Hello,

We sell field equipment by catalogue to university labs, survey firms and flying schools. Several of them ask for a drone that lifts a heavy instrument and still goes to site in the back of a car. Please design a 13-inch folding FPV quadcopter, flown by its camera picture. We expect to sell 1,000 a year.

It has to lift 8 kg, strapped under the belly, and fly for 20 minutes without payload. The empty craft should weigh no more than 3 kg. Users buy their own 8-cell pack, 29.6 V and up to 2.5 kg, and strap it on top. Folded, with propellers and antennas still on, it must go into a 600 x 350 x 180 mm case. One person should have it ready in a minute without tools, and the arms must not work loose in flight or in the case. A broken propeller must be changed in the field with one hex key. The camera should tilt by hand from level to at least 35° up. It works outdoors, from -10 to 40 °C, in dusty places.

Some sizes are fixed by what our dealers stock. The motors take four M4 screws on a 30 mm circle, and the propeller sits on a 6 mm shaft end with two M3 on a 19 mm circle. Flight boards have a 30.5 mm square pattern, video transmitters 20 mm, and cameras are 19 mm wide.

We would like to build it for about 1,200 euros without the pack. We are a light machining and plastic moulding firm. Two people do all our assembly, and we have no dust extraction for cutting fibre laminate.

Regards,
Product manager, field equipment

# The design

**What 8 kg asks of each rotor**

The heaviest take-off is 8 kg of payload, a 2.5 kg pack and the craft. I allow 2.65 kg for the craft with its payload straps, so the total is 13.15 kg, or 129 N. That is 32 N a rotor in hover. A pilot needs a good margin above hover to climb and correct, so I aim at 51 N a rotor: 4 x 51 / 129 = 1.6 times the weight.

For a 13 x 8 inch propeller I estimate 51 N at 10,800 rpm and 1.05 N m. A 440 rpm/V motor gives 9.55 / 440 = 0.0217 N m per ampere, so it needs 48 A of its 50 A. Hover takes 1.05 x 32 / 51 = 0.66 N m, against 0.7 N m lasting. Both estimates come within a tenth of their limits, so direct drive is enough only if thrust and heat tests at 40 °C confirm them; otherwise a larger motor is needed. The motors are bought complete and balanced.

**Two storeys, so that the arms can cross**

The rotors stand 376 mm apart lengthwise, which leaves 46 mm between the 330 mm discs. The arms are 217 mm long in front and 208 mm behind, from pivot to motor. Folded, the two arms of a side cross, each ending beyond the other's pivot. On one level they would want the same space.

So the front arms lie low, between the bottom and middle plates, and the rear arms lie high, between the hinge plate and the deck. There are 29 mm between the two levels. The 34 mm bay above the middle plate takes the boards.

**A hinge without play**

Full thrust bends the front hinge with 51 N x 217 mm = 11 N m. Each arm lies between two plate ears. It pushes up on the upper ear 41.5 mm outside the pivot, and its tail pushes down on the lower ear 29 mm inside it. The forces are about 178 N and 127 N.

The upper ear therefore decides the plate. At the middle plate's pivot hole, 178 N x 41.5 mm on (32 - 8.1) x 3² / 6 = 36 mm³ gives about 205 MPa in 3 mm aluminium 7075, which yields near 500 MPa. A 2 mm plate would see 460 MPa, with the load of the hinge's springs still to come. The bottom plate's ears carry no thrust, so that plate is 2 mm. Still to be worked out before release are the pivot hole's notch, the springs' load and fatigue in the 3 mm plate, and the bottom plate's bending under the arms' tails and the payload.

A plain screwed clamp would be loose or jammed with every tenth of a millimetre in the stack. Instead, three disc springs in series press the ears onto the arm through 0.5 mm acetal liners. Each is squeezed from 1.25 to 1.07 mm, about 0.7 of its rated 1,010 N travel, so the force is near 700 N. The arm turns on a dry PTFE-lined bush on an 8 mm steel post, since grease would hold dust and stiffen in the cold.

**Locks that drop in by themselves**

Friction alone could creep, so every arm is also locked, both open and folded. Each lock pin ends in an 8° cone. Its hole is offset by 0.2 mm, so the cone bears on one side and wedges the open arm against its stop.

In front, a sprung pin stands on the middle plate's ear and is pulled by a knob. It stands 17 mm high, under the 25.5 mm left to the folded rear arm. Behind, a sprung rocker sits on the arm, so the hand that swings the arm also presses its tail. Its pin rides up a ramped catch plate and drops through the deck into the arm. Two kinds of latch mean more different pieces, which I accept for the one-handed rear fold.

**A machined frame, ribbed to weight**

Carbon laminate would be lighter for its stiffness, but this firm cannot cut it safely, and bought-in cut plates work against the price. I use 7075-T6 for plates and arms.

A solid 8 mm arm would weigh about 8,700 mm² x 8 mm x 2.8 g/cm³ = 195 g, too much four times over. The arms become channels, open below, with a 1 mm skin, side walls from 2 mm and 1.5 mm ribs. At the liner's end, 51 N x 175.5 mm = 9.0 N m on about 510 mm⁴ gives 90 MPa. The arm's own bending raises the motor by about 3 mm at full thrust, and the ears' bending adds to that. Plates are windowed, and the deck is pocketed from below.

**Propellers that fold and come off whole**

Rigid 330 mm propellers, set in line with the folded arms, would make the craft about 614 mm long, which is more than the case takes. Each blade turns on a steel sleeve clamped between a milled yoke and a stamped cap, and rotation pulls it straight. Two M3 screws beside the cap's waist release the whole propeller, so the blade joints stay as balanced on the bench.

**Housings that are also feet**

Nose and tail are ABS mouldings that reach down as legs, so without a payload the craft needs no separate landing gear. No frame screw clamps through them: the nose's roof sits round the necks of two metal posts.

The camera sits in a 62 mm ball that turns on an arm of the chin guard. A wave spring holds the angle, and the ends of the ball's slot stop it at 0 and 40°. The guard is glass-filled nylon, since it takes the knocks in a nose-down landing.

**What is moulded, printed and bought**

Four motor guards and eight blades a craft mean 4,000 guards and 4,000 blades of each hand a year, which carry their moulds. The housings and the chin guard, at 1,000 a year, are moulded too, since their thin walls and webs then come out in one piece. The plug holder and the lead grommet are small inner pieces and are printed in nylon. One liner shape serves all eight places, and one post all four hinges. Motors, speed controller, camera, radio units, disc and wave springs and connectors are bought. The flight board is a board of our own.

**Power past the pivots**

The pack feeds a panel plug rated 150 A lasting and 300 A peak, against an estimated 105 A in loaded hover and 230 A at most, which is 4 x 50 A for the motors and 30 A for an auxiliary socket on the tail. Three leads run to each motor, with slack at the pivot, and part at a keyed plug under the arm. A motor can be changed without soldering.

**Order of assembly**

The pivot posts are screwed to the bottom plate first. Front arms, middle plate, speed controller, springs, tail, nose, hinge plate, rear arms and flight board then follow, and the deck's screws load the springs. Motors, covers, nose box and camera follow, and propellers last. To reach the boards, the two rear latch levers come off first, then the deck.

**Against the brief**

- Payload 8 kg: missed until the craft has legs, described below, to land with a load taller than 39 mm. Thrust is 1.6 times the full weight by estimate; to be tested. The belly has slots for two straps, and the load must be centred between the rotors, about 25 mm ahead of the straps' middle. Hover then takes 0.66 of the motors' lasting 0.7 N m; a load centred under the straps would ask about 0.72 N m of the rear motors, which is too much. The slots cannot move that far forward, since the front arms' stops and the plug holder's spacers are in the way. So a notch in each side of the bottom plate marks the middle between the rotors, and the user centres the load between the two. Two polyester webbing straps, 20 mm wide and 1 m long with metal cam buckles, come in the box instead of being left to the user, since a weak one would drop 8 kg. At full thrust the load pulls with 8 x 9.81 x 1.6 = 126 N, and each strap is rated at 500 N. A keeper holds the loose end away from the propellers, and for a flight without payload the straps come off. If the legs bring the craft to 3 kg, the total is 13.5 kg, or 33.1 N a rotor, and hover takes 1.05 x 33.1 / 51 = 0.68 N m; the motors' heat in a long loaded hover is therefore to be tested.
- 20 minutes empty: to be tested. From the loaded hover, 105 A x 29.6 V x (5.05 / 13.15)^1.5 = 740 W, or 250 Wh, which a 2.5 kg pack should hold.
- Empty mass: estimated at 2.25 kg; the pieces as drawn add up to about 2.55 kg, and the payload straps add 0.1 kg. Met either way, at 2.65 kg or less against 3 kg, without the legs, whose mass is still open.
- Case: met, at about 520 x 300 x 155 mm with the blades folded, against 600 x 350 x 180 mm; room beside it for the unplugged legs is still to be checked.
- Ready in a minute without tools: to be tested. Hinge friction is estimated at 2.3 N m, but scatter in the liners' thickness and friction could change it a good deal.
- Arms that stay locked: there is a pin at both ends of travel; vibration is to be tested.
- Propeller change: met, two screws and one key.
- Camera tilt: met, 40° against 35°.
- Pack: two straps and rubber pads hold it on the deck; the fit is to be tested, since packs of this mass differ in size.
- Dealers' patterns: met, with four M4 on 30 mm for the motor, a 6 mm shaft end and two M3 on 19 mm for the propeller, 30.5 mm for the flight board, 20 mm for the transmitter and a 19 mm camera.
- -10 to 40 °C and dust: to be tested. Motors and body are not sealed, so rain is not covered.
- Price: not costed; pieces, moulds, bought units and labour must be added up against 1,200 euros before release. Shared pieces, moulds only where numbers carry them, and bought units serve it.
- 1,000 a year with two assemblers: not shown; the assembly time has to be measured on a first craft.

Two weak spots remain. The front liners are estimated to reach acetal's lasting stress at 40 N a rotor, above hover but below full thrust, so long full-power climbs may make them creep. They need a material that creeps less, or more bearing area at the ear's end, before release. And the payload buffers end 39 mm above the ground, so a taller load needs a stand at take-off and landing. A craft that misses its stand can tip with the propellers turning, so it must get plug-on legs that reach below the load and stand wider than the housings. Their height, their width and their joint to the frame have to be worked out, and they take part of the minute and of the 0.35 kg left to the 3 kg.

The model below doesn't have the legs or the payload straps. Both must be ready before the craft is released to carry a load.

design.py (build123d, millimetres) builds the pieces and their assembly, and ends with product, the parts list, where each made piece names the folder of its shop programs. Its other words: bodies: what moves as one, the first standing still; joins: how the copies of a body hold; joints: a tree, each at 0 in the pose drawn; stops: copies that meet at the end of a range; springs: their two ends; cables: drawn only; order: each copy with the way it comes from, and how far; show: about six seconds of the product at work; carries: the load of its use; yearly: how many are made in a year; spec: the ratings, loads, sizes and flows of such a product; drives: what moves each axis; tools: tool points with their payload; balances: it walks, flies, swims or balances. Part 1 of 3:

FILE: design.py
"""13-inch folding FPV quadcopter. The nose points to -x; the front arms lie low and fold aft, the rear arms lie high and fold forward."""

import functools
import math
from dataclasses import dataclass

from build123d import *


# Screw holes
M25_CLEAR, M3_CLEAR, M4_CLEAR, M5_CLEAR = 2.7, 3.2, 4.3, 5.2
M25_SINK, M3_SINK = 5.7, 6.8
PRESS_NUT_HOLE, PRESS_NUT_H = 4.2, 1.5
INSERT_D, INSERT_L, INSERT_HOLE_L = 4, 5, 7.5
PRESS = 0.02  # interference of a press fit

# Frame levels
PLATE_T, BOTTOM_T, ARM_T, LINER_T = 3, 2, 8, 0.5
GAP = ARM_T + 2 * LINER_T
BAY_H = 34
BOTTOM_Z = 49
BOTTOM_TOP = BOTTOM_Z + BOTTOM_T
MID_Z = BOTTOM_TOP + GAP
MID_TOP = MID_Z + PLATE_T
HINGE_Z = BOTTOM_TOP + BAY_H
DECK_Z = MID_TOP + BAY_H
DECK_TOP = DECK_Z + PLATE_T

# Plates
PLATE_NOSE_X, DECK_TAIL_X, BOTTOM_TAIL_X, MID_TAIL_X, MID_TAIL_CUT = -105, 138, 150, 56, 12
HINGE_FROM_X, HINGE_TO_X = 47, 106
NOSE_HALF, INNER_NOSE_HALF, DECK_HALF, BELLY_HALF, TAIL_HALF = 33, 31.2, 31, 37, 28
NOSE_POST, TAIL_POST = (-94, 26), (132, 22)
TAIL_POST_D, NOSE_POST_D, NOSE_NECK_D, POST_THREAD_L, SPACER_D, SPACER_SEAT = 6, 7.5, 5.5, 7.5, 8, 1
FLAT_L, NOSE_FLATS, TAIL_FLATS, PIVOT_FLATS = 6, (6, 18), (5, 29), (7, 20)  # the posts' spanner flats: their length; their width across and height
LEAD_WINDOW, LEAD_GROMMET_WALL = (-59, 0, 26, 14), 1.3  # x, y, length and width of the front leads' way through both lower plates
LEAD_SLOT_X, SPARE_WAY = 22.5, (3, -26)  # where the rear leads pass the middle plate, and the spare leads the bottom plate
PAYLOAD_SLOTS, PAYLOAD_SLOT = ((-18, 25.5), (68, 25.5)), (22, 5)  # for two 20 mm payload straps
BUFFERS, BUFFER_D, BUFFER_TIP_D, BUFFER_H = ((-31, 13), (68, 13)), 20, 15.5, 10  # the payload is drawn up against them, clear of the leads
DECK_RECESS, DECK_RECESS_DEPTH = (108, 12, 27, 16), 0.6
DECK_NOTCH, TIE_SLOT = (12, 9), (-100, 18, 8, 3)
WINDOW_R = 3

# Windows and pockets, which keep the frame light and let air and leads through: x, y, length and width, on both sides
BOTTOM_WINDOWS = ((-89, 0, 22, 16), (-78, 21, 18, 14), (-4, 0, 30, 38), (8, 26, 22, 8), (28, 0, 26, 28), (50, 0, 12, 28), (126, 0, 12, 30), (114, 19.5, 16, 9))
MIDDLE_WINDOWS = ((-89, 0, 24, 36), (-31, 0, 12, 18), (-12, 0, 20, 52), (19, 0, 20, 28), (41, 0, 18, 28), (9, 24, 14, 7))
HINGE_WINDOWS = ((67, 0, 30, 12), (94, 15, 15, 16))  # clear of the arms' tails, which bear on this plate
FRONT_EAR_WINDOW, REAR_EAR_WINDOW = (13, 47, 22), (13, 37, 22)  # in the lower ears, which bear no thrust: from, to and width
DECK_POCKETS = ((-77, 14, 24, 26), (-52, 0, 22, 27), (-24, 13.5, 30, 25), (8, 13.5, 30, 25), (39, 0, 28, 27), (129.5, 0, 11, 32))
DECK_SKIN, UNDER_RECESSES = 1, ((108, 12, 27, 22),)

# Arms: s runs from the pivot to the motor, t across, away from the way they fold
FRONT_PIVOT, FRONT_SWEEP, FRONT_L, FRONT_EAR = (-61, 41), 54, 217, 52
REAR_PIVOT, REAR_SWEEP, REAR_L, REAR_EAR = (74, 40), 57, 208, 42
ROOT_HALF, NECK_HALF, PAD_HALF = 16, 10, 25
TAPER_FROM, NECK_BACK, PAD_BACK, PAD_CORNER, PAD_END, PAD_END_HALF = 50, 48, 14, 12, 26, 11
ARM_TAIL, STOP_S = 29, -25.5
STOP = (STOP_S, -SPACER_D / 2)
TAIL_RELIEF, TAIL_PLAY = (-20, 1, 21, 30), 0.4  # s, t, length and width, and depth of the recess that keeps the stop's screw from clamping an arm's tail
STOP_SEAT = SPACER_SEAT - TAIL_PLAY  # a stop spacer reaches up into that recess
SHAFT_CLEAR = 11
ARM_SKIN, ARM_WALL, ARM_RIB, ARM_EDGE, MOTOR_FLOOR = 1, 2, 1.5, 0.5, 2.5  # an arm is a ribbed channel, open below
CHANNEL_ROOT, MOTOR_POCKET_BACK, GUARD_BOSS_W = (20, 13.3), 19, 7
FRONT_BAYS = ((31, 64, 0), (72, 107, 2), (112, 146, 0), (147.5, 169, 1), (175, 196, 0))  # from, to and diagonal ribs; screws, clip and plug have the lands between them
REAR_BAYS = ((24.5, 43, 0), (44.5, 64.5, 0), (66, 85, 1), (91, 124, 2), (129, 149, 1), (150.5, 187, 0))
FRONT_ROOT_POCKETS = (((-10.5, 9), (16, 9), (22, 15.5), (12, 25), (0, 28), (-10.5, 25.5)), ((9, -13), (29, -13), (29, -4), (9, 8.5)))
REAR_ROOT_POCKETS = (((9, -13), (23, -13), (23, 0), (9, 0)),)  # the tails are solid, since they bear the thrust's couple
ARM_SLOT_L, ARM_SLOT_W, FRONT_SLOT_S, REAR_SLOT_S = 23, 9.5, 130, 166  # the motor's plug passes through
GUARD_WALL, GUARD_PLAY, GUARD_BACK, GUARD_RIM, GUARD_NOTCH = 1.8, 0.2, 32, 7, (31.5, 12, 3)
GUARD_SLOPE = ((-GUARD_BACK - 1, 1), (-PAD_BACK - 4, GUARD_RIM))
GUARD_SCREW_T, GUARD_HEAD_HOLE = 19, 8.5
COVER_FROM, COVER_TO, COVER_W, COVER_H, COVER_WALL = 58, 160, 13, 4.5, 1.3
COVER_FLARE, COVER_RECESS, COVER_COLLAR = (90, 19), (69, 14, 9), (4, 0.8)
COVER_SCREWS, COVER_SEAT, COVER_EYE_D = (68, 172), 1.5, 6

# Hinges: three disc springs in series press each arm between its ears with about 700 N, and take up the liners' scatter; the arms are faced to thickness
PIVOT_D, PIVOT_PLAY, PIVOT_HOLE, PIVOT_THREAD_L, PIVOT_BORE, PIVOT_LUG_R = 8, 0.04, 8.1, 10.5, 4.2, 11
PIVOT_SLEEVE_D, PIVOT_HEAD = 10, (13, 2)
BUSH_D, BUSH_LEAD_IN = 10, 0.4
DISC_D, DISC_BORE, DISC_T, DISC_H, DISC_WASHER_T = 16, 8.2, 0.9, 1.07, 1.6  # DIN 2093 A 16, 1.25 high when free
PIVOT_L, PIVOT_SLEEVE_L = DECK_Z - BOTTOM_TOP, BAY_H - DISC_WASHER_T - 3 * DISC_H

LOCK_PIN_D, LOCK_TAPER, LOCK_OFFSET, TIP_CHAMFER = 5, 8, 0.2, 0.5
COLLAR_D, TAKE_UP = 7, 1  # the pin can sink by TAKE_UP as its hole wears

# Front latch: a sprung pin on the ear, which rides on a sector of the arm's root and drops into it when open and when folded
LATCH_AT, SECTOR_R = (25, 5), 30.5
LOCK_DEPTH, LATCH_TRAVEL = 3.5, 4.2
LATCH_D, LATCH_FLANGE_H, LATCH_TURRET_D, LATCH_H, LATCH_SCREW_R, LATCH_THREAD_L = 18, 6, 9, 11.5, 6.4, 3.8
COLLAR_H, STEM_D, STEM_THREAD_L = 1.2, 3, 3.5
LATCH_SPRING_D, LATCH_SPRING_WIRE, LATCH_SPRING_L, LATCH_SPRING_FREE = 6, 0.5, 8.2, 12
KNOB_D, KNOB_H, KNOB_WAIST, KNOB_SKIRT, KNOB_LIFT = 13, 4.5, 11, 5.5, 1.2  # the fingers close under its knurled head

# Rear latch: a sprung rocker on the arm drops its pin through the deck's ear into the arm when open and when folded, so that the rocker carries no flight load
FULCRUM_S, LEVER_T, FULCRUM_H = 59, 6, 9
LEVER_NOSE, LEVER_TAIL, LEVER_SWING = 49, 36, 15
LEVER_PLAN = ((-LEVER_NOSE, 9, 7), (-26, 9.2, 60), (-5, 7.8, 60), (LEVER_TAIL, 11.5, 10))
LEVER_LOOP = ((-7, 1.8, 1.6), (8, 5.2, 30), (LEVER_TAIL - 3.5, 7.6, 6.5))
LEVER_PIN_X, LEVER_PIN_DEPTH, LEVER_PIN_THREAD_L, LEVER_NOSE_H = -42, 3, 5.5, 3.5
LEVER_CROWN, LEVER_ARCH, LEVER_CHEEK, LEVER_WALL, LEVER_WELL_D = (-8, 13), 5, 4, 2.5, 11
REST_X, REST_SEAT, REST_D, REST_L, REST_PILOT, REST_BOSS_D = -26, 11.2, 2.9, 13, 2.3, 6  # a screw whose tip meets the catch plate before a knock can jam the cone
CROSS_PIN_D, CROSS_PIN_L = 3, 18
BLOCK_W, BLOCK_X, BLOCK_H, BLOCK_FOOT_H, BLOCK_LUG_HALF, BLOCK_SCREWS, BLOCK_THREAD_L = 9, (-14, 13.5), 12, 4.5, 4, (-10, 0), 6
LEVER_SPRING_X, LEVER_SPRING_D, LEVER_SPRING_WIRE, LEVER_SPRING_L, LEVER_SPRING_FREE, SPRING_SEAT = 8.5, 6.4, 0.9, 11.5, 15, 2.5  # 20 N, which is 5 N at the tail
CATCH_T, CATCH_SCREWS, CATCH_CORNERS = 3, ((22, -3), (33, -2)), ((8.5, -10.5, 4), (40, -8, 4), (37, 13, 6), (8.5, 13, 4))
RAMP_ANGLE, RAMP_LAND = 30, 0.4
PIN_TRACK = ((-9, -20, 8), (6, -20, 10), (20, -ROOT_HALF, 20))  # the deck's ear swells to lie under the pin's whole swing
LOCK_SLOT_S, LOCK_SLOT_L = FULCRUM_S + LEVER_PIN_X - 0.7, 8.5  # long, since the pin comes in on an arc

# Motor, heights from the arm's top: 42 x 14 stator, 12 slots, 14 poles
MOTOR_PCD, BASE_D, BASE_H, BASE_NOTCH_D, BASE_NOTCH_R = 30, 40, 6, 13, 18.5
TUBE_D, TUBE_SHOULDER_D, TUBE_H, SHAFT_D, SHAFT_COLLAR_D = 17, 21, 28.5, 6, 8
STATOR_D, STATOR_H, STATOR_Z, STATOR_YOKE_D, TOOTH_W, SLOTS, END_TURN = 42, 14, 12.5, 22, 3.8, 12, 4
RING_D, RING_BORE, RING_Z, RING_TOP, AIR_GAP, POLES = 49, 45.6, 6.5, 32.5, 0.3, 14
BELL_Z, BELL_TOP, BELL_BORE, BELL_HUB_D, HUB_Z = 29.5, 36, 44, 17, 36.5
SPOKES, SPOKE_W, SPOKE_H, SPOKE_R = 4, 3, 3, 2.5
HUB_SCREW_R, HUB_BOSS_D, HUB_BOSS_H = 9.5, 6, 5.5  # two M3 on the 19 mm propeller pattern
PILOT_L = 12

# Propeller, 13 x 8 inch
RPM = 10800  # about 51 N and 1.05 N m at 27 V: four rotors lift 1.6 times the craft with its battery and full payload
PROP_D, HINGE_R = 330, 15
YOKE_W, YOKE_T, CAP_T, CAP_WAIST, CAP_FILLET = 16, 6, 3, 10, 6
YOKE_EAR, HUB_HEAD_ROOM, SLEEVE_SEAT = ((8, 8, 4), (3.5, 14.5, 3)), (6.2, 2.5), 1
BOSS_D, BOSS_H, SLEEVE_D, BLADE_PLAY = 15, 6, 8, 0.2
WAVE_D, WAVE_BORE, WAVE_T, WAVE_GAP, SHIM_T = 14, 8.2, 0.15, 0.6, 0.3  # the wave spring is 1.08 high when free, and pushes 25 N
SLEEVE_L = SLEEVE_SEAT + WAVE_GAP + BOSS_H + 2 * SHIM_T
YOKE_TOP = HUB_Z + YOKE_T
BLADE_Z = YOKE_TOP + WAVE_GAP + SHIM_T + BOSS_H / 2
CAP_Z = YOKE_TOP - SLEEVE_SEAT + SLEEVE_L
BLADE_CAMBER, BLADE_RISE, BLADE_BOW = 0.035, 3, 2.5  # its middle bows forward
BLADE_LEAD, BLADE_LAG = 143.5, 144.5  # to the cap and to the yoke
BLADE_ROWS = (  # radius, width in plan, blade angle, thickness, thickness at the edges
    (19, 10.5, 0, 4.8, 3), (25, 10, 1, 4.8, 3), (31, 11.5, 8, 4.6, 2.3), (37, 15.5, 17, 4.3, 1.5), (44, 20.5, 24, 4, 1),
    (53, 25.5, 26.5, 3.7, 0.8), (64, 27, 25, 3.5, 0.8), (80, 26.5, 22, 3.2, 0.8), (98, 25, 18.5, 2.9, 0.8), (116, 22, 16, 2.5, 0.8),
    (132, 18.5, 14.5, 2.2, 0.8), (145, 15, 13, 1.9, 0.8), (154, 11.5, 12.5, 1.6, 0.8), (160, 8.5, 12, 1.4, 0.8), (163.5, 5.5, 11.5, 1.2, 0.8), (PROP_D / 2, 3, 11.5, 1, 0.8))

# Nose
WALL, FIT, DRAFT, RIB_DRAFT, RIB_ROOT_R = 2, 0.15, 1, 0.5, 0.6
NOSE_TOP_X, NOSE_LEAN, NOSE_BACK_X, NOSE_EDGE_R, BROW_Z = -167, 3, -84, 1.5, 56
LEG_X, LEG_BACK_X, CHIN_Z, SKIRT_X = -127, -106, 32, -93
CHEEK = ((-146, 35, 40), (-165, 43, 12))
LEG_RIBS, SEAT_RIBS, RIB_DEPTH, RIB_T = (-121.5, -111.5), (-101, -88), 4.5, 1.1
POD_X, POD_Z, POD_R, POD_TILT = -178, 38, 31, 40
POD_WALL, POD_LIP, POD_SLOT_W, POD_HUB_D, POD_SEAT, POD_FLOOR, POD_KEY_D, CRADLE_Z, POD_ROOT_R = 1.6, (1, 1.5), 10, 13, 1, 2, 8, 3.5, 0.5
JOURNAL_D, EYE_BORE, EYE_D = 7.8, 8.2, 13  # the pod turns on the chin guard's middle arm
CHIN_TIP_X, CHIN_BAR_H, CHIN_HALF, CHIN_BAR_W, CHIN_BAR_T, CHIN_ROOT_X = -190, 7, 26.8, 4.4, 3.2, -137
CHIN_BACK_X, CHIN_TONGUE_T, CHIN_WINDOWS = -92, 3, ((-118, 12.5, 20, 13),)
CHIN_SCREW, CHIN_WASHER = (-98, 14), (9, 3.2, 0.8)
CAMERA_W, CAMERA_BODY, LENS_D, LENS_X = 19, (-23.5, -7.5), 14, -29.5  # 19 mm micro camera
BOX_FOOT, BOX_CROWN, BOX_TOP, BOX_NOTCH = (-165, -107, 29, 31, 6), (-150, -101, 21.5, 23.5, 1.5), 140, 12  # front, back, the half widths there, and the corners' facets
BOX_SCREWS, BOX_PULL, BOX_SEAT, BOSS_WALL = ((-150, 0), (-117, -16.5), (-117, 16.5)), 10, 2.7, 1.8  # the bosses lean aft with the box
GPS_X, GPS_W, GPS_H = -125.5, 25, 10

# Tail
TAIL_FROM_X, TAIL_BELLY_Z, TAIL_TOP_HALF, TAIL_BELLY_HALF = 80, 20, 29, 33.5
TAIL_BROW, TAIL_CREASE, TAIL_END, TAIL_HEEL_X = 149, (166, 93), (192, 37), 181
TAIL_CHIN, TAIL_NECK_X = ((102, BOTTOM_TOP + FIT), (105, 30), (115, TAIL_BELLY_Z)), 106  # ahead of the neck the rear arms' tails swing over the side walls
FOOT_X, FOOT_HALF, FOOT_W, FOOT_WALL = (126, 151), 32.1, 6.5, 2.5
TAIL_RIB_X, TAIL_RIB_Y, TAIL_RIB_T, TAIL_RIB_Z = 125, 16.4, 3, 82
VENT_X, VENT_PITCH, VENT_SIZE, VENTS = 150, 7, (3.5, 28), 7
ANTENNA_AT, ANTENNA_RISE, ANTENNA_L, ANTENNA_D, ANTENNA_BEVEL = (180, 47, 37), 42, 169, 13, 40
MOUNT_L, MOUNT_HALF, MOUNT_Y = 19, 9, (27, 55)
JACK_D, JACK_HOLE, JACK_THREAD_L, JACK_NUT_H = 6.35, 6.5, 10, 2  # SMA, 1/4-36
SOCKET_FLANGE, SOCKET_BODY = (15, 24), (10, 18, 14)  # XT60 panel socket

# Electronics
STACK_X, STACK_PITCH, BOARD_T, BOARD_HOLE = -12, 30.5, 1.6, 4  # 30.5 mm stack pattern
GROMMET_H, GROMMET_D, STACK_SPACER_H = 8, 6.5, 5
ESC_SIZE, BOARD_SIZE, BOARD_R = (52, 56), (54, 56), 4
ESC_GROMMET_Z = MID_TOP + PRESS_NUT_H
BOARD_GROMMET_Z = ESC_GROMMET_Z + GROMMET_H + STACK_SPACER_H
ESC_Z, BOARD_Z = (z + (GROMMET_H - BOARD_T) / 2 for z in (ESC_GROMMET_Z, BOARD_GROMMET_Z))
PORTS = {"satellite": (-1, 14), "camera": (-1, 3.5), "spare 1": (-1, -5.5), "spare 2": (-1, -14), "controller": (1, -8), "video": (1, 3), "receiver": (1, 12.5)}  # edge and y of the flight board's sockets
VTX_X, VTX_SIZE, VTX_PITCH = 126, (42, 32, 12), 20  # 20 mm transmitter pattern
RECEIVER_X, RECEIVER_SIZE = 92, (14, 24, 4)
PLUG_X, PLUG_Z, PLUG_Y, PLUG_SIZE = 38, 76, -34, (13, 25, 24)  # QS8 size
PLUG_PIN_D, PLUG_PITCH, PLUG_CUP_L = 8, 13, 7
PLUG_EAR_X, PLUG_EAR_Y, PLUG_EAR_W, PLUG_EAR_T = 11, -26, 8, 3
CAPACITOR_D, CAPACITOR_L, CAPACITOR_AT = 18, 25, (46, -5, 74)
HOLDER_SCREWS, HOLDER_FLOOR, HOLDER_RING_W, HOLDER_WALL = [(27, -21.5), (49, -21.5), (49, 21.5)], 1.6, 9, 1.7
FUSE_AT, FUSE_SIZE = (30, 30), (24, 11, 14)  # on the middle plate; its cap looks out of the right side
LEAD_D = 2.8
MOTOR_PLUG, AUXILIARY_PLUG, SOCKET_L, SOCKET_NOSE = (20.5, 8.2, 17), (16, 8, 16), 10, 8  # MR60 and XT60: width, height and length
FRONT_PLUG_S, REAR_PLUG_S, AUXILIARY_PLUG_AT = 95, 113, (92, 0)  # under the arms and the hinge plate
FRONT_CLIP_S, REAR_CLIP_S, CLIP_SIZE = 68, 88, (12, 12, 4.8)  # under the arms
SPARE_PLUGS, SPARE_PLUG_SIZE = ((14, -47, 10), (35, -25, -40)), (6, 6, 3)

STRAP_T, STRAP_W, STRAP_SLOT = 2, 16, (19, 18, 5)  # y, length and width of the deck slots, which run lengthwise
FRONT_STRAP = dict(slot=-52, lean=8, foot=((-27, -19), (-37, -29), (-60, -26), (-82, -19), (-90, -8), (-84, 4), (-64, 12), (-42, 17), (-25, 13)))
REAR_STRAP = dict(slot=34, lean=50, foot=((-5, -19), (14, -29), (42, -30), (72, -18), (91, -9), (90, 0), (70, 6), (46, 12), (22, 14), (1, 7)))
FRONT_PAD = ((-31, -9, 3), (-34.5, -16, 4), (-78, -15, 5), (-83, -2, 4), (-62, 9.5, 20), (-33, 14, 4))
REAR_PAD = ((-5, -9, 3), (12, -16, 20), (50, -16, 20), (74, -3, 3), (44, 9.5, 30), (20, 10.5, 20), (-3, 2, 3))
PAD_T, GROOVE_W, GROOVE_DEPTH, GROOVE_ANGLE = 3, 1, 1.2, 118  # the pads stand above every screw head
FRONT_GROOVES, REAR_GROOVES = (-69, -4.5, 9, 4, 17), (16.5, -1, 9, 2, 16)  # x and y of the first, pitch, count and length

UP, DOWN = (Align.CENTER, Align.CENTER, Align.MIN), (Align.CENTER, Align.CENTER, Align.MAX)
OVER = Rot(180, 0, 0)
SIDES = (-1, 1)


def sin(degrees):
    return math.sin(math.radians(degrees))


def cos(degrees):
    return math.cos(math.radians(degrees))


def tan(degrees):
    return math.tan(math.radians(degrees))


@dataclass(frozen=True)
class Corner:
    """One arm. side: -1 left, 1 right; spin: 1 counter-clockwise from above; phase: where its hub points; swing: how far each blade stands off that line."""

    name: str
    front: bool
    side: int
    spin: int
    phase: float
    swing: tuple

    @property
    def length(self):
        return FRONT_L if self.front else REAR_L

    @property
    def heading(self):
        return self.side * (180 - FRONT_SWEEP if self.front else REAR_SWEEP)

    @property
    def hand(self):
        return self.side if self.front else -self.side

    @property
    def z(self):
        """The arm's underside."""
        return (BOTTOM_TOP if self.front else HINGE_Z + PLATE_T) + LINER_T

    @property
    def fold(self):
        """The angle at which the arm's flank meets the other pivot sleeve of its side."""
        dx, dy = REAR_PIVOT[0] - FRONT_PIVOT[0], REAR_PIVOT[1] - FRONT_PIVOT[1]
        taper = math.degrees(math.atan((ROOT_HALF - NECK_HALF) / (self.length - NECK_BACK - TAPER_FROM)))
        flank = ROOT_HALF * cos(taper) + TAPER_FROM * sin(taper) + PIVOT_SLEEVE_D / 2
        short = math.degrees(math.asin(flank / math.hypot(dx, dy)) + math.atan(dy / dx) * (1 if self.front else -1)) - taper
        return round(180 - (FRONT_SWEEP if self.front else REAR_SWEEP) - short, 2)

    def xy(self, s, t=0):
        x, y = FRONT_PIVOT if self.front else REAR_PIVOT
        t *= self.hand
        return x + s * cos(self.heading) - t * sin(self.heading), self.side * y + s * sin(self.heading) + t * cos(self.heading)

    def at(self, s, t, z):
        return Pos(*self.xy(s, t), z) * Rot(0, 0, self.heading)

    def folded(self, s, t, z):
        return self.at(0, 0, z) * Rot(0, 0, -self.hand * self.fold) * Pos(s, self.hand * t)

    def flat(self, z, thickness):
        """The place of a flat piece drawn in s and t; the two sides share it, turned over."""
        return self.at(0, 0, z) if self.hand > 0 else self.at(0, 0, z + thickness) * OVER

    def motor(self, z=0, turn=0):
        return self.at(self.length, 0, self.z + ARM_T + z) * Rot(0, 0, turn)

    def rotor(self, z=0, x=0, y=0):
        return self.motor(z, self.phase - self.heading) * Pos(x, y)

    def lever(self, x=0, z=0):
        return self.at(FULCRUM_S + x, LEVER_T, self.z + ARM_T + FULCRUM_H + z)

    def plug(self):
        return self.at(FRONT_PLUG_S if self.front else REAR_PLUG_S, 0, self.z - MOTOR_PLUG[1] / 2) * Rot(0, 90, 0)


CORNERS = (Corner("front left", True, -1, -1, 98, (-4.5, 4)), Corner("front right", True, 1, 1, -4, (1.5, -1.5)),
           Corner("rear right", False, 1, -1, -6, (-2.5, 3.5)), Corner("rear left", False, -1, 1, 84, (-2, 1.5)))
FRONTS, REARS = CORNERS[:2], CORNERS[2:]
FRONT, REAR = CORNERS[1], CORNERS[2]
LOAD_MARK_X = round((FRONT.xy(FRONT_L)[0] + REAR.xy(REAR_L)[0]) / 2, 1)  # midway between the rotors


def both(*points):
    """Each point on the left and on the right."""
    return [(x, side * y) for x, y in points for side in SIDES]


def on_top(points, z):
    return [Pos(x, y, z) for x, y in points]


def below(points, z):
    return [Pos(x, y, z) * OVER for x, y in points]


def square(x, pitch):
    return both((x - pitch / 2, pitch / 2), (x + pitch / 2, pitch / 2))


def lock_hole(turn):
    """On the front pin's circle, turned so far round from the pin, and set off so that the cone drives the arm onto its stop."""
    radius = math.hypot(*LATCH_AT)
    angle = math.degrees(math.atan2(LATCH_AT[1], LATCH_AT[0]) + (1 if turn else -1) * LOCK_OFFSET / radius) + turn
    return radius * cos(angle), radius * sin(angle)


STACK_HOLES, VTX_HOLES = square(STACK_X, STACK_PITCH), square(VTX_X, VTX_PITCH)
MOTOR_HOLES = [(MOTOR_PCD / 2 * cos(a), MOTOR_PCD / 2 * sin(a)) for a in range(45, 360, 90)]
FRONT_STOPS, REAR_STOPS = both(FRONT.xy(*STOP)), both(REAR.xy(*STOP))
LATCH_SCREWS = [c.xy(LATCH_AT[0] + way * LATCH_SCREW_R, LATCH_AT[1]) for c in FRONTS for way in SIDES]
CATCH_HOLES = [c.xy(*hole) for c in REARS for hole in CATCH_SCREWS]
LOCK_HOLES = [lock_hole(0), lock_hole(FRONT.fold)]
GUARD_HOLES, HUB_HOLES, HINGES = both((0, GUARD_SCREW_T)), both((0, HUB_SCREW_R)), [(way * HINGE_R, 0) for way in SIDES]
PLAIN_SPACERS = both(NOSE_POST) + HOLDER_SCREWS
LOWER_SPACERS = FRONT_STOPS + PLAIN_SPACERS
LEVER_PIN_DROP = REAR.z + ARM_T + FULCRUM_H - DECK_TOP - TAKE_UP  # from the lever's underside to the collar's
LEVER_SEAT = BLOCK_FOOT_H - SPRING_SEAT - FULCRUM_H  # of the spring, from the fulcrum
LEVER_HEEL = (LEVER_TAIL * sin(LEVER_SWING) - FULCRUM_H) / cos(LEVER_SWING)  # pressed fully, the tail lies on the arm
LATCH_TIP_L = PLATE_T + LINER_T + LOCK_DEPTH
LATCH_SPRING_Z = TAKE_UP + COLLAR_H
SHAFT_TOP = HUB_Z + PILOT_L
EYE_HALF = round(CHIN_BAR_W / 2 - (BOTTOM_Z - POD_Z) * tan(RIB_DRAFT), 2)
JOURNAL_END = EYE_HALF + WAVE_GAP + POD_SEAT
POD_PLACES = [Pos(POD_X, 0, POD_Z) * Rot(-90 * side, 0, 0) for side in SIDES]
BOX_PLACES = [Pos(x, y) * Rot(0, BOX_PULL, 0) for x, y in BOX_SCREWS]
JACK_PLACES = [Pos(ANTENNA_AT[0], side * ANTENNA_AT[1], ANTENNA_AT[2]) * Rot(0, 90 - ANTENNA_RISE, 0) * Rot(0, 0, 90 * side) for side in SIDES]
BROW_SLOPE = math.degrees(math.atan2(DECK_TOP - TAIL_CREASE[1], TAIL_CREASE[0] - TAIL_BROW))
SOCKET_PLACE = Pos((TAIL_BROW + TAIL_CREASE[0]) / 2, 0, (DECK_TOP + TAIL_CREASE[1]) / 2) * Rot(0, BROW_SLOPE, 0)
AUXILIARY_PLACE = Pos(*AUXILIARY_PLUG_AT, HINGE_Z - AUXILIARY_PLUG[1] / 2) * Rot(0, 0, -90) * Rot(0, 90, 0)
PLUG_SCREWS = [Pos(PLUG_X + way * PLUG_EAR_X, PLUG_EAR_Y, PLUG_Z) * Rot(90, 0, 0) for way in SIDES]


# Sketch helpers

def outline(corners, plane=Plane.XY):
    """A polygon through (x, y) or (x, y, corner radius)."""
    turning = sum(a[0] * b[1] - b[0] * a[1] for a, b in zip(corners, [*corners[1:], corners[0]]))
    with BuildSketch() as sketch:
        Polygon(*[c[:2] for c in (corners if turning > 0 else corners[::-1])], align=None)
        for x, y, *radius in corners:
            if radius:
                fillet(sketch.vertices().sort_by_distance((x, y, 0))[0], radius[0])
    return plane * sketch.sketch


def mirrored(half):
    """The corners of an outline that is symmetric about y = 0."""
    return [*half, *[(x, -y, *r) for x, y, *r in reversed(half) if y]]


def half_section(corners):
    """The half section (radius, z) of a round piece."""
    return outline(corners, Plane.XZ)


def ear(corner, reach, half_a, half_b):
    """The corners of a plate's ear over an arm, from its +t root at y = half_a to its -t root at y = half_b."""
    def root(t, y):
        return corner.xy((y - corner.xy(0, t)[1]) / sin(corner.heading), t)
    return [(*root(ROOT_HALF, half_a), 5), (*corner.xy(reach, ROOT_HALF), 3), (*corner.xy(reach, -ROOT_HALF), 3), (*root(-ROOT_HALF, half_b), 5)]


def lug(pivot, half_a, half_b):
    """The corners of a plate's lug round the far end of a pivot post, with flanks at 45 degrees."""
    x, peak = pivot[0], pivot[1] + PIVOT_LUG_R / cos(45)
    return [(x - (peak - half_a), half_a, 5), (x, peak, PIVOT_LUG_R), (x + (peak - half_b), half_b, 5)]


def pad_corners(grow=0):
    """The half outline of an arm's motor pad, about the motor."""
    slant = grow * tan(22.5)
    return [(-PAD_BACK - slant / 2, PAD_HALF + grow, 8 + grow), (PAD_CORNER + slant, PAD_HALF + grow, 5 + grow), (PAD_END + grow, PAD_END_HALF + slant, 5 + grow)]


ARM_ROOT = [(8, -ROOT_HALF, 14), (-12, -12, 10), (-16, 0, 3), (-ARM_TAIL, 0, 1), (-ARM_TAIL, 9, 4), (-23, ROOT_HALF, 4)]



def windows(table, *ears):
    """table: x, y, length and width; ears: the arms, and from, to and width of a window along each."""
    with BuildSketch() as sketch:
        for x, y, length, width in table:
            with Locations(*(both((x, y)) if y else [(x, 0)])):
                RectangleRounded(length, width, WINDOW_R)
        for corners, (start, end, width) in ears:
            with Locations(*[c.at((start + end) / 2, 0, 0) for c in corners]):
                RectangleRounded(end - start, width, WINDOW_R)
    return sketch.sketch


def tail_reliefs(corners):
    s, t, length, width = TAIL_RELIEF
    with BuildSketch() as sketch:
        with Locations(*[c.at(s, t, 0) for c in corners]):
            RectangleRounded(length, width, WINDOW_R)
    return sketch.sketch


def make_bottom_plate():
    half = [(PLATE_NOSE_X, INNER_NOSE_HALF, 3), *ear(FRONT, FRONT_EAR, INNER_NOSE_HALF, BELLY_HALF), *lug(REAR_PIVOT, BELLY_HALF, TAIL_HALF), (BOTTOM_TAIL_X, TAIL_HALF, 5)]
    with BuildPart() as plate:
        extrude(outline(mirrored(half)), BOTTOM_T)
        extrude(windows([LEAD_WINDOW, *BOTTOM_WINDOWS], (FRONTS, FRONT_EAR_WINDOW)), BOTTOM_T, mode=Mode.SUBTRACT)
        with BuildSketch():
            with Locations(*both(*PAYLOAD_SLOTS)):
                SlotOverall(*PAYLOAD_SLOT)
        extrude(amount=BOTTOM_T, mode=Mode.SUBTRACT)
        with Locations(*on_top(PLAIN_SPACERS, BOTTOM_T)):
            CounterBoreHole(M3_CLEAR / 2, (SPACER_D + 0.1) / 2, SPACER_SEAT)
        with Locations(*on_top(FRONT_STOPS, BOTTOM_T)):
            CounterBoreHole(M3_CLEAR / 2, (SPACER_D + 0.1) / 2, STOP_SEAT)
        with Locations(*both(TAIL_POST), *VTX_HOLES):
            Hole(M3_CLEAR / 2)
        with Locations(*both(CHIN_SCREW)):
            Hole(PRESS_NUT_HOLE / 2)
        with Locations(*both((LOAD_MARK_X, BELLY_HALF + 1))):  # a notch in each side, between which the payload is centred
            Hole(PAYLOAD_SLOT[1] / 2)
        with Locations(*both(FRONT_PIVOT, REAR_PIVOT), *STACK_HOLES[:2]):  # the front stack screws' key passes here
            Hole(M5_CLEAR / 2)
    return plate.part


def make_middle_plate():
    half = [(PLATE_NOSE_X, INNER_NOSE_HALF, 3), *ear(FRONT, FRONT_EAR, INNER_NOSE_HALF, BELLY_HALF), (MID_TAIL_X - MID_TAIL_CUT, BELLY_HALF, 5), (MID_TAIL_X, BELLY_HALF - MID_TAIL_CUT, 5)]
    with BuildPart() as plate:
        extrude(outline(mirrored(half)), PLATE_T)
        extrude(windows([LEAD_WINDOW, *MIDDLE_WINDOWS]), PLATE_T, mode=Mode.SUBTRACT)
        extrude(tail_reliefs(FRONTS), TAIL_PLAY, mode=Mode.SUBTRACT)
        with Locations(*both(NOSE_POST), *HOLDER_SCREWS):
            Hole(M3_CLEAR / 2)
        with Locations(*FRONT_STOPS, *STACK_HOLES):
            Hole(PRESS_NUT_HOLE / 2)
        with Locations(*both(FRONT_PIVOT)):
            Hole(PIVOT_HOLE / 2)
        with Locations(*both(FRONT.xy(*LATCH_AT))):
            Hole((LOCK_PIN_D + 0.1) / 2)
        with Locations(*below(LATCH_SCREWS, 0)):
            CounterSinkHole(M25_CLEAR / 2, M25_SINK / 2, counter_sink_angle=90)
    return plate.part


def make_hinge_plate():  # the lower ears of the rear hinges
    front, *rest = ear(REAR, REAR_EAR, DECK_HALF, DECK_HALF - 2)[::-1]
    half = [(HINGE_FROM_X, front[1] - 2, 5), *rest, (HINGE_TO_X, DECK_HALF - 4, 4)]
    with BuildPart() as plate:
        extrude(outline(mirrored(half)), PLATE_T)
        extrude(windows(HINGE_WINDOWS, (REARS, REAR_EAR_WINDOW)), PLATE_T, mode=Mode.SUBTRACT)
        with Locations(*on_top(REAR_STOPS, PLATE_T)):
            CounterBoreHole(PRESS_NUT_HOLE / 2, (SPACER_D + 0.1) / 2, STOP_SEAT)
        with Locations(*both(REAR_PIVOT)):
            Hole(PIVOT_HOLE / 2)
    return plate.part


def make_deck():
    notch_l, notch_w = DECK_NOTCH
    root, *rest = ear(REAR, REAR_EAR, DECK_HALF + 1, DECK_HALF)[::-1]
    half = [(PLATE_NOSE_X + notch_l, notch_w / 2, 3), (PLATE_NOSE_X, notch_w / 2, 1), (PLATE_NOSE_X, NOSE_HALF, 3), *lug(FRONT_PIVOT, NOSE_HALF, DECK_HALF),
            root, *[(*REAR.xy(s, t), r) for s, t, r in PIN_TRACK], *rest, (DECK_TAIL_X, TAIL_TOP_HALF, 1)]
    with BuildPart() as deck:
        extrude(outline(mirrored(half)), PLATE_T)
        with BuildSketch():
            with Locations(*both(*[(strap["slot"], STRAP_SLOT[0]) for strap in (FRONT_STRAP, REAR_STRAP)])):
                SlotOverall(*STRAP_SLOT[1:])
            with Locations(*both(TIE_SLOT[:2])):
                SlotOverall(*TIE_SLOT[2:], rotation=90)
            with Locations(*[c.at(LOCK_SLOT_S, LEVER_T, 0) for c in REARS]):
                SlotOverall(LOCK_SLOT_L, LOCK_PIN_D + 0.1)
            with Locations(*[c.folded(LOCK_SLOT_S + LOCK_SLOT_L / 2, LEVER_T, 0) for c in REARS]):  # notches for the folded arms' pins
                SlotOverall(2 * LOCK_SLOT_L, LOCK_PIN_D + 0.1)
        extrude(amount=PLATE_T, mode=Mode.SUBTRACT)
        with BuildSketch(Plane.XY.offset(PLATE_T)):
            with Locations(*both(DECK_RECESS[:2])):
                RectangleRounded(*DECK_RECESS[2:], WINDOW_R)
        extrude(amount=-DECK_RECESS_DEPTH, mode=Mode.SUBTRACT)
        extrude(windows(DECK_POCKETS), PLATE_T - DECK_SKIN, mode=Mode.SUBTRACT)
        extrude(windows(UNDER_RECESSES), PLATE_T - DECK_RECESS_DEPTH - DECK_SKIN, mode=Mode.SUBTRACT)
        extrude(tail_reliefs(REARS), TAIL_PLAY, mode=Mode.SUBTRACT)
        with Locations(*both(NOSE_POST, TAIL_POST)):
            Hole(M3_CLEAR / 2)
        with Locations(*both(FRONT_PIVOT, REAR_PIVOT)):
            Hole(M5_CLEAR / 2)
        with Locations(*on_top(REAR_STOPS, PLATE_T), *below(CATCH_HOLES, 0)):
            CounterSinkHole(M3_CLEAR / 2, M3_SINK / 2, counter_sink_angle=90)
    return deck.part


def arm_plan(length):
    half = [(TAPER_FROM, ROOT_HALF, 100), (length - NECK_BACK, NECK_HALF, 25), *[(length + s, t, r) for s, t, r in pad_corners()]]
    return outline([*ARM_ROOT, *mirrored(half)])


def arm_pockets(length, bays, root_pockets):
    """The rooms between an arm's walls and ribs; the walls are thickest where the ears end."""
    neck = (length - NECK_BACK, NECK_HALF - ARM_WALL)
    channel = [CHANNEL_ROOT, neck, (length - PAD_BACK, PAD_HALF - ARM_WALL)]

    def wall(s, side):
        return Vector(s, side * (CHANNEL_ROOT[1] + (neck[1] - CHANNEL_ROOT[1]) * (s - CHANNEL_ROOT[0]) / (neck[0] - CHANNEL_ROOT[0])))

    with BuildSketch() as pockets:
        for start, end, diagonals in bays:
            with Locations(((start + end) / 2, 0)):
                Rectangle(end - start, 2 * PAD_HALF)
            nodes = [wall(start + (end - start) * k / max(diagonals, 1), (-1) ** k) for k in range(diagonals + 1)]
            for a, b in zip(nodes, nodes[1:]):
                SlotCenterPoint((a + b) / 2, b, ARM_RIB, mode=Mode.SUBTRACT)
        add(outline(mirrored(channel)), mode=Mode.INTERSECT)
        for corners in root_pockets:
            add(outline(corners))
        fillet(pockets.vertices(), WINDOW_R)
    return pockets.sketch


def motor_pocket(length):
    """Under the motor, round the bosses of the guard's screws."""
    front, corner, end = [(s, t) for s, t, _ in pad_corners(-ARM_WALL)]
    boss, flare = GUARD_BOSS_W / 2, (PAD_HALF - NECK_HALF) / (NECK_BACK - PAD_BACK)
    half = [(-MOTOR_POCKET_BACK, front[1] - (MOTOR_POCKET_BACK + front[0]) * flare), front, (-boss, front[1]), (-boss, GUARD_SCREW_T - boss), (boss, GUARD_SCREW_T - boss), (boss, corner[1]), corner, end]
    return outline(mirrored([(length + s, t, WINDOW_R) for s, t in half]))


def arm(plan, length, pockets, slot_s, holes):
    """holes: s, t and diameter of those that only this arm has."""
    motor = [(0, 0, SHAFT_CLEAR), *[(s, t, M4_CLEAR) for s, t in MOTOR_HOLES], *[(s, t, 3) for s, t in GUARD_HOLES]]  # the guard's holes are tapped M3
    with BuildPart() as link:
        extrude(plan, ARM_T)
        chamfer(link.edges().group_by(Axis.Z)[0], ARM_EDGE)
        extrude(pockets, ARM_T - ARM_SKIN, mode=Mode.SUBTRACT)
        extrude(motor_pocket(length), ARM_T - MOTOR_FLOOR, mode=Mode.SUBTRACT)
        with BuildSketch():
            with Locations((slot_s, 0)):
                RectangleRounded(ARM_SLOT_L, ARM_SLOT_W, WINDOW_R)
        extrude(amount=ARM_T, mode=Mode.SUBTRACT)
        with Locations(OVER):
            CounterSinkHole(BUSH_D / 2, BUSH_D / 2 + BUSH_LEAD_IN, counter_sink_angle=90)
        for s, t, d in [*[(length + s, t, d) for s, t, d in motor], *holes]:
            with Locations((s, t)):
                Hole(d / 2)
    return link.part


def make_front_arm_right():
    with BuildSketch() as plan:
        Circle(SECTOR_R)  # the latch pin's track
        with Locations((-ARM_TAIL, PIVOT_D / 2)):
            Rectangle(2 * SECTOR_R, SECTOR_R, align=Align.MIN, mode=Mode.INTERSECT)
        add(arm_plan(FRONT_L))
        fillet([v for v in plan.vertices() if abs(math.hypot(v.X, v.Y) - SECTOR_R) < 0.001 and v.Y > PIVOT_D], 4)
    holes = [*[(s, t, LOCK_PIN_D) for s, t in LOCK_HOLES], *[(s, 0, 3) for s in COVER_SCREWS]]  # the cover's holes are tapped M3
    return arm(plan.sketch, FRONT_L, arm_pockets(FRONT_L, FRONT_BAYS, FRONT_ROOT_POCKETS), FRONT_SLOT_S, holes)


def make_front_arm_left():
    return other_hand(make_front_arm_right())


def make_rear_arm_left():
    holes = [(FULCRUM_S + x, LEVER_T, M3_CLEAR) for x in BLOCK_SCREWS]
    with BuildPart() as link:
        add(arm(arm_plan(REAR_L), REAR_L, arm_pockets(REAR_L, REAR_BAYS, REAR_ROOT_POCKETS), REAR_SLOT_S, holes))
        with BuildSketch():
            with Locations((LOCK_SLOT_S, LEVER_T - LOCK_OFFSET)):
                SlotOverall(LOCK_SLOT_L, LOCK_PIN_D)
        extrude(amount=ARM_T, mode=Mode.SUBTRACT)
    return link.part


def make_rear_arm_right():
    return other_hand(make_rear_arm_left())


def make_hinge_liner():  # the arm slides on it from its tail to the ear's end
    edge, inner = ROOT_HALF - 0.5, 1.5 - ROOT_HALF
    near, far = LOCK_SLOT_S - LOCK_SLOT_L / 2 - 0.5, LATCH_AT[0] + LOCK_PIN_D / 2 + 1
    with BuildPart() as liner:
        extrude(outline([(REAR_EAR - 0.5, inner, 3), (REAR_EAR - 0.5, edge, 3), (-ARM_TAIL - 3, edge, 10), (-ARM_TAIL - 3, -11, 5), (-10, inner, 10)]), LINER_T)
        for at, d in (((0, 0), PIVOT_D + 0.3), (STOP, SPACER_D + 0.3)):
            with Locations(at):
                Hole(d / 2)
        with BuildSketch():
            with Locations(((near + far) / 2, (LATCH_AT[1] + LEVER_T) / 2)):  # clears the lock pin of either latch
                RectangleRounded(far - near, 8, WINDOW_R)
        extrude(amount=LINER_T, mode=Mode.SUBTRACT)
    return liner.part


def tube(outer, bore, length, edge=0):
    with BuildPart() as piece:
        Cylinder(outer / 2, length, align=UP)
        if edge:
            chamfer(piece.edges().filter_by(GeomType.CIRCLE), edge)
        Hole(bore / 2)
    return piece.part


def post(d, length, thread_d, thread_l, flats, neck=None):
    """Tapped at both ends, with two spanner flats; neck: the diameter and length of a spigot at its top."""
    across, flat_z = flats
    with BuildPart() as piece:
        Cylinder(d / 2, length - (neck[1] if neck else 0), align=UP)
        if neck:
            Cylinder(neck[0] / 2, length, align=UP)
        rims = piece.edges().filter_by(GeomType.CIRCLE).group_by(Axis.Z)
        chamfer(rims[0] + rims[-1], 0.3)
        with Locations(*[(0, side * (across + d) / 2, flat_z) for side in SIDES]):
            Box(d, d, FLAT_L, align=UP, mode=Mode.SUBTRACT)
        with Locations(OVER, Pos(0, 0, length)):
            Hole(thread_d / 2, thread_l)
    return piece.part


def make_pivot_post():  # stands on the bottom plate, and the whole hinge drops over it; drilled through and tapped M5
    with BuildPart() as piece:
        add(post(PIVOT_D - PIVOT_PLAY, PIVOT_L, 5, PIVOT_THREAD_L, PIVOT_FLATS))
        Hole(PIVOT_BORE / 2)
    return piece.part


def make_pivot_sleeve():  # spans the bay behind the disc springs, and stops the other arm of its side when that folds
    return tube(PIVOT_SLEEVE_D, PIVOT_HOLE, PIVOT_SLEEVE_L, 0.3)


def make_nose_post():  # its neck passes through the nose's roof, so that the deck is screwed to metal; tapped M3
    return post(NOSE_POST_D, BAY_H, 3, POST_THREAD_L, NOSE_FLATS, (NOSE_NECK_D, WALL))


def make_tail_post():  # tapped M3
    return post(TAIL_POST_D, DECK_Z - BOTTOM_TOP, 3, POST_THREAD_L, TAIL_FLATS)


def make_spacer():  # stands in a seat of the plate below; four of them are the arms' opening stops
    return tube(SPACER_D, M3_CLEAR, GAP + SPACER_SEAT, 0.3)


def make_lead_grommet():  # shut in between the two lower plates, it lines both their windows
    length, width = LEAD_WINDOW[2:]
    with BuildPart() as grommet:
        with BuildSketch(Plane.XY.offset(-PLATE_T - 0.5)):
            RectangleRounded(length - 0.4, width - 0.4, WINDOW_R)
        extrude(amount=GAP + 2 * PLATE_T + 1)
        with BuildSketch():
            RectangleRounded(length + 2, width + 2, WINDOW_R + 1)
        extrude(amount=GAP - 0.2)
        with BuildSketch():
            RectangleRounded(length - 0.4 - 2 * LEAD_GROMMET_WALL, width - 0.4 - 2 * LEAD_GROMMET_WALL, WINDOW_R - 1)
        extrude(amount=2 * GAP, both=True, mode=Mode.SUBTRACT)
        ends = grommet.faces().sort_by(Axis.Z)
        fillet([edge for face in (ends[0], ends[-1]) for edge in face.inner_wires()[0].edges()], 0.8)
    return grommet.part


def guard_plan(wall, back):
    """The motor pad's outline, grown, at the guard's rim."""
    flare, grow = (PAD_HALF - NECK_HALF) / (NECK_BACK - PAD_BACK), GUARD_PLAY + GUARD_RIM * tan(DRAFT) + wall
    return outline(mirrored([(-back, PAD_HALF + grow * math.hypot(1, flare) - (back - PAD_BACK) * flare), *pad_corners(grow)]), Plane.XY.offset(GUARD_RIM))


def guard_room():
    with BuildPart() as room:
        extrude(guard_plan(0, GUARD_BACK + 2), -GUARD_RIM, taper=DRAFT)
        fillet(room.edges().group_by(Axis.Z)[0].sort_by(Axis.X)[1:], GUARD_WALL / 2)
    return room.part


def make_motor_guard():
    """A shallow cup under the motor pad, about the motor; the arm lies on z = 0. The motor's screws are driven through its wide holes; two small screws hold the cup."""
    with BuildPart() as guard:
        extrude(guard_plan(GUARD_WALL, GUARD_BACK), -GUARD_RIM - GUARD_WALL, taper=DRAFT)
        fillet(guard.edges().group_by(Axis.Z)[0].sort_by(Axis.X)[1:], GUARD_WALL)
        add(guard_room(), mode=Mode.SUBTRACT)
        extrude(outline([*GUARD_SLOPE, (GUARD_SLOPE[0][0], GUARD_RIM)], Plane.XZ), 2 * PAD_HALF, both=True, mode=Mode.SUBTRACT)
        Hole(SHAFT_CLEAR / 2)
        with Locations(*MOTOR_HOLES):
            Hole(GUARD_HEAD_HOLE / 2)
        with Locations(*GUARD_HOLES):
            Hole((M3_CLEAR + 0.2) / 2)
        with Locations((GUARD_NOTCH[0], 0, -GUARD_WALL)):
            Cylinder(GUARD_NOTCH[1] / 2, GUARD_NOTCH[2], align=UP, mode=Mode.SUBTRACT)
    return guard.part


def cover_channel():
    start = COVER_RECESS[0] + COVER_RECESS[1] / 2 + COVER_WALL
    with BuildPart() as channel:
        extrude(outline(mirrored([(start, COVER_W / 2 - COVER_WALL), (COVER_TO + 1, COVER_W / 2 - COVER_WALL)])), COVER_H - COVER_WALL, taper=DRAFT)
        fillet(channel.edges().group_by(Axis.Z)[-1].filter_by(Axis.X), COVER_WALL / 2)
    return channel.part

def make_lead_cover():
    """A channel over the three leads on a front arm, flared at its root; beyond the collar at its mouth they pass on both sides of the screw's eye."""
    (inner, outer), (flare_s, flare_w), (recess_s, recess_l, recess_w), (collar_l, proud) = COVER_SCREWS, COVER_FLARE, COVER_RECESS, COVER_COLLAR
    with BuildPart() as cover:
        extrude(outline(mirrored([(COVER_TO - collar_l, COVER_W / 2 + proud), (COVER_TO, COVER_W / 2 + proud)])), COVER_H + proud, taper=DRAFT)
        extrude(outline(mirrored([(COVER_FROM, flare_w / 2), (flare_s, COVER_W / 2), (COVER_TO - 1, COVER_W / 2)])), COVER_H, taper=DRAFT)
        fillet([edge for edge in cover.edges().filter_by_position(Axis.Z, COVER_H, COVER_H + proud) if abs(edge.center().Y) > COVER_W / 2 - 1 and abs((edge % 0).X) > 0.9], 1.5)
        add(cover_channel(), mode=Mode.SUBTRACT)
        with Locations(((COVER_TO + outer) / 2 - 1, 0, COVER_H)):
            Box(outer - COVER_TO + 2, COVER_EYE_D - 1, COVER_WALL, align=DOWN)
        with Locations((outer, 0)):
            Cone(COVER_EYE_D / 2, COVER_EYE_D / 2 - COVER_H * tan(DRAFT), COVER_H, align=UP)
        with BuildSketch(Plane.XY.offset(COVER_SEAT)):
            with Locations((recess_s, 0)):
                RectangleRounded(recess_l, recess_w, 1.5)
        extrude(amount=COVER_H, taper=-DRAFT, mode=Mode.SUBTRACT)
        with Locations((inner, 0), (outer, 0)):
            Hole((M3_CLEAR + 0.1) / 2)
    return cover.part


# Latches

def lock_tip(arm_top, depth):
    """The half section of a lock pin's cone, from its axis up to its full diameter."""
    radius, end = LOCK_PIN_D / 2 - LOCK_OFFSET, arm_top - depth
    tip = radius - (depth - TIP_CHAMFER) * tan(LOCK_TAPER)
    return [(0, end), (tip - TIP_CHAMFER, end), (tip, end + TIP_CHAMFER), (LOCK_PIN_D / 2, arm_top + LOCK_OFFSET / tan(LOCK_TAPER))]


def make_latch_body():
    collar, spring, stem = (COLLAR_D + 0.2) / 2, (LATCH_SPRING_D + 0.3) / 2, (STEM_D + 0.1) / 2
    stop, seat = LATCH_SPRING_Z + LATCH_TRAVEL, LATCH_SPRING_Z + LATCH_SPRING_L
    with BuildPart() as body:
        revolve(half_section([(collar, 0), (LATCH_D / 2, 0), (LATCH_D / 2, LATCH_FLANGE_H), (LATCH_TURRET_D / 2, LATCH_FLANGE_H), (LATCH_TURRET_D / 2, LATCH_H),
                              (stem, LATCH_H), (stem, seat), (spring, seat), (spring, stop), (collar, stop)]), Axis.Z)
        with Locations(*[Pos(way * LATCH_SCREW_R, 0) * OVER for way in SIDES]):
            Hole(2.5 / 2, LATCH_THREAD_L)  # tapped M2.5
    return body.part


def make_latch_pin():  # z = 0 is the middle plate's top
    top = LATCH_H + KNOB_LIFT + STEM_THREAD_L
    with BuildPart() as pin:
        revolve(half_section([*lock_tip(-PLATE_T - LINER_T, LOCK_DEPTH), (LOCK_PIN_D / 2, TAKE_UP), (COLLAR_D / 2, TAKE_UP), (COLLAR_D / 2, LATCH_SPRING_Z),
                              (STEM_D / 2, LATCH_SPRING_Z), (STEM_D / 2, top - 0.3), (STEM_D / 2 - 0.3, top), (0, top)]), Axis.Z)
    return pin.part


def make_latch_knob():
    """A knurled head, tapped M3 and set on the stem with thread lock; its skirt slides over the body's turret."""
    head, waist, bore = KNOB_D / 2, KNOB_WAIST / 2, (LATCH_TURRET_D + 0.4) / 2
    with BuildPart() as knob:
        revolve(half_section([(STEM_D / 2, 0), (bore, 0), (bore, -KNOB_SKIRT), (waist, -KNOB_SKIRT), (waist, -0.5), (head, 0), (head, KNOB_H - 1), (head - 1, KNOB_H), (STEM_D / 2, KNOB_H)]), Axis.Z)
    return knob.part


def make_latch_spring():
    return tube(LATCH_SPRING_D, LATCH_SPRING_D - 2 * LATCH_SPRING_WIRE, LATCH_SPRING_L)


def lever_underside(far):
    """The side view of all that lies under the lever: it arches between its nose, the cheeks round its fulcrum, and its tail."""
    well, r = LEVER_PIN_X + LEVER_WELL_D / 2, LEVER_CHEEK
    return outline([(-far, 0), (well, 0, 5), (REST_X, LEVER_ARCH - 1, 20), (-r - 3, LEVER_ARCH + 1, 3), (-r, -r, 3.5), (r, -r, 3.5), (r + 2, LEVER_ARCH - 1, 2), (LEVER_TAIL / 2, LEVER_ARCH - 1, 20),
                    (LEVER_TAIL - 7, LEVER_HEEL, 10), (far, LEVER_HEEL), (far, -far), (-far, -far)], Plane.XZ)


def lever_back(inset=0):
    """All that lies under the lever's arched back."""
    nose, tail = (-LEVER_NOSE - 1, LEVER_NOSE_H - inset), (LEVER_TAIL + 1, LEVER_NOSE_H - inset)
    with BuildSketch(Plane.XZ) as side:
        with BuildLine():
            ThreePointArc(nose, (LEVER_CROWN[0], LEVER_CROWN[1] - inset), tail)
            Polyline(tail, (tail[0], -FULCRUM_H), (nose[0], -FULCRUM_H), nose)
        make_face()
    with BuildPart() as back:
        extrude(side.sketch, LEVER_TAIL, both=True)
    return back.part


def lever_channel():  # cored from below, for the block and the spring
    front, bridge, back, half = LEVER_PIN_X + LEVER_WELL_D / 2 + 1.5, BLOCK_LUG_HALF + 0.5, LEVER_SPRING_X + LEVER_SPRING_D, BLOCK_W / 2 + 0.4
    floor, spring_top = Plane.XY.offset(-LEVER_CHEEK - 1), LEVER_SEAT + LEVER_SPRING_L
    with BuildPart() as channel:
        extrude(outline(mirrored([(front, half + 1.3, 1.5), (REST_X + 4, half + 1.3), (-BLOCK_LUG_HALF - 4, half), (bridge, half)]), floor), 2 * LEVER_CROWN[1], taper=RIB_DRAFT)
        add(lever_back(LEVER_WALL), mode=Mode.INTERSECT)
        extrude(outline(mirrored([(0, half), (BLOCK_LUG_HALF + 0.5, half), (back, LEVER_LOOP[1][1] + 1.3)]), floor), spring_top + LEVER_CHEEK + 1, taper=RIB_DRAFT)
    return channel.part


def lever_moulding():
    spring_top, floor = LEVER_SEAT + LEVER_SPRING_L, Plane.XY.offset(-LEVER_CHEEK)
    with BuildPart() as lever:
        extrude(outline(mirrored(LEVER_PLAN), floor), 2 * LEVER_CROWN[1], taper=RIB_DRAFT)
        add(lever_back(), mode=Mode.INTERSECT)
        extrude(lever_underside(2 * LEVER_NOSE), LEVER_TAIL, both=True, mode=Mode.SUBTRACT)
        extrude(outline(mirrored(LEVER_LOOP), floor), 2 * LEVER_CROWN[1], taper=-DRAFT, mode=Mode.SUBTRACT)
        with Locations((LEVER_SPRING_X + 0.25, 0, spring_top)):  # the spring's bridge, low in the loop
            Box(LEVER_SPRING_D + 2.5, BLOCK_W + 4, LEVER_WALL, align=UP)
        add(lever_channel(), mode=Mode.SUBTRACT)
        with Locations((LEVER_SPRING_X, 0, spring_top)):  # centres the spring
            Cylinder(LEVER_SPRING_D / 2 - LEVER_SPRING_WIRE - 0.4, 1.5, align=DOWN)
        with Locations((REST_X, 0, LEVER_ARCH - 1)):
            Cone(REST_BOSS_D / 2 - 0.15, REST_BOSS_D / 2, REST_SEAT - LEVER_ARCH + 1, align=UP)
        with Locations((REST_X, 0, LEVER_CROWN[1])):
            CounterBoreHole(REST_PILOT / 2, REST_BOSS_D / 2 + 0.2, LEVER_CROWN[1] - REST_SEAT)
        with Locations((LEVER_PIN_X, 0, LEVER_NOSE_H)):
            Cone(LEVER_WELL_D / 2, LEVER_WELL_D / 2 + 0.3, LEVER_CROWN[1], align=UP, mode=Mode.SUBTRACT)
            Hole((M3_CLEAR + 0.2) / 2)
    return lever.part


def make_lever():
    """About its fulcrum: an arch with a waist, whose tail is an open loop for the thumb."""
    with BuildPart() as lever:
        add(lever_moulding())
        with Locations(Plane.XZ):
            Hole((CROSS_PIN_D + 0.2) / 2)
    return lever.part


def make_lever_pin():  # screwed under the lever's nose, at z = 0; its collar stands in the catch plate's slot
    with BuildPart() as pin:
        revolve(half_section([*lock_tip(-FULCRUM_H, LEVER_PIN_DEPTH), (LOCK_PIN_D / 2, -LEVER_PIN_DROP), (COLLAR_D / 2, -LEVER_PIN_DROP), (COLLAR_D / 2, 0), (0, 0)]), Axis.Z)
        Hole(3 / 2, LEVER_PIN_THREAD_L)  # tapped M3
    return pin.part


def make_lever_block():
    """Stands on the arm under the lever's fulcrum."""
    with BuildPart() as block:
        with BuildSketch():
            with Locations((sum(BLOCK_X) / 2, 0)):
                RectangleRounded(BLOCK_X[1] - BLOCK_X[0], BLOCK_W, 2)
        extrude(amount=BLOCK_FOOT_H)
        Box(2 * BLOCK_LUG_HALF, BLOCK_W, BLOCK_H, align=UP)
        with Locations(Plane.XZ * Pos(0, FULCRUM_H)):
            Hole((CROSS_PIN_D - PRESS) / 2)
        with Locations(*below([(x, 0) for x in BLOCK_SCREWS], 0)):
            Hole(3 / 2, BLOCK_THREAD_L)  # tapped M3
        with Locations((LEVER_SPRING_X, 0, BLOCK_FOOT_H - SPRING_SEAT)):
            Cylinder((LEVER_SPRING_D + 0.4) / 2, FULCRUM_H, align=UP, mode=Mode.SUBTRACT)
    return block.part


def make_lever_spring():
    return tube(LEVER_SPRING_D, LEVER_SPRING_D - 2 * LEVER_SPRING_WIRE, LEVER_SPRING_L)
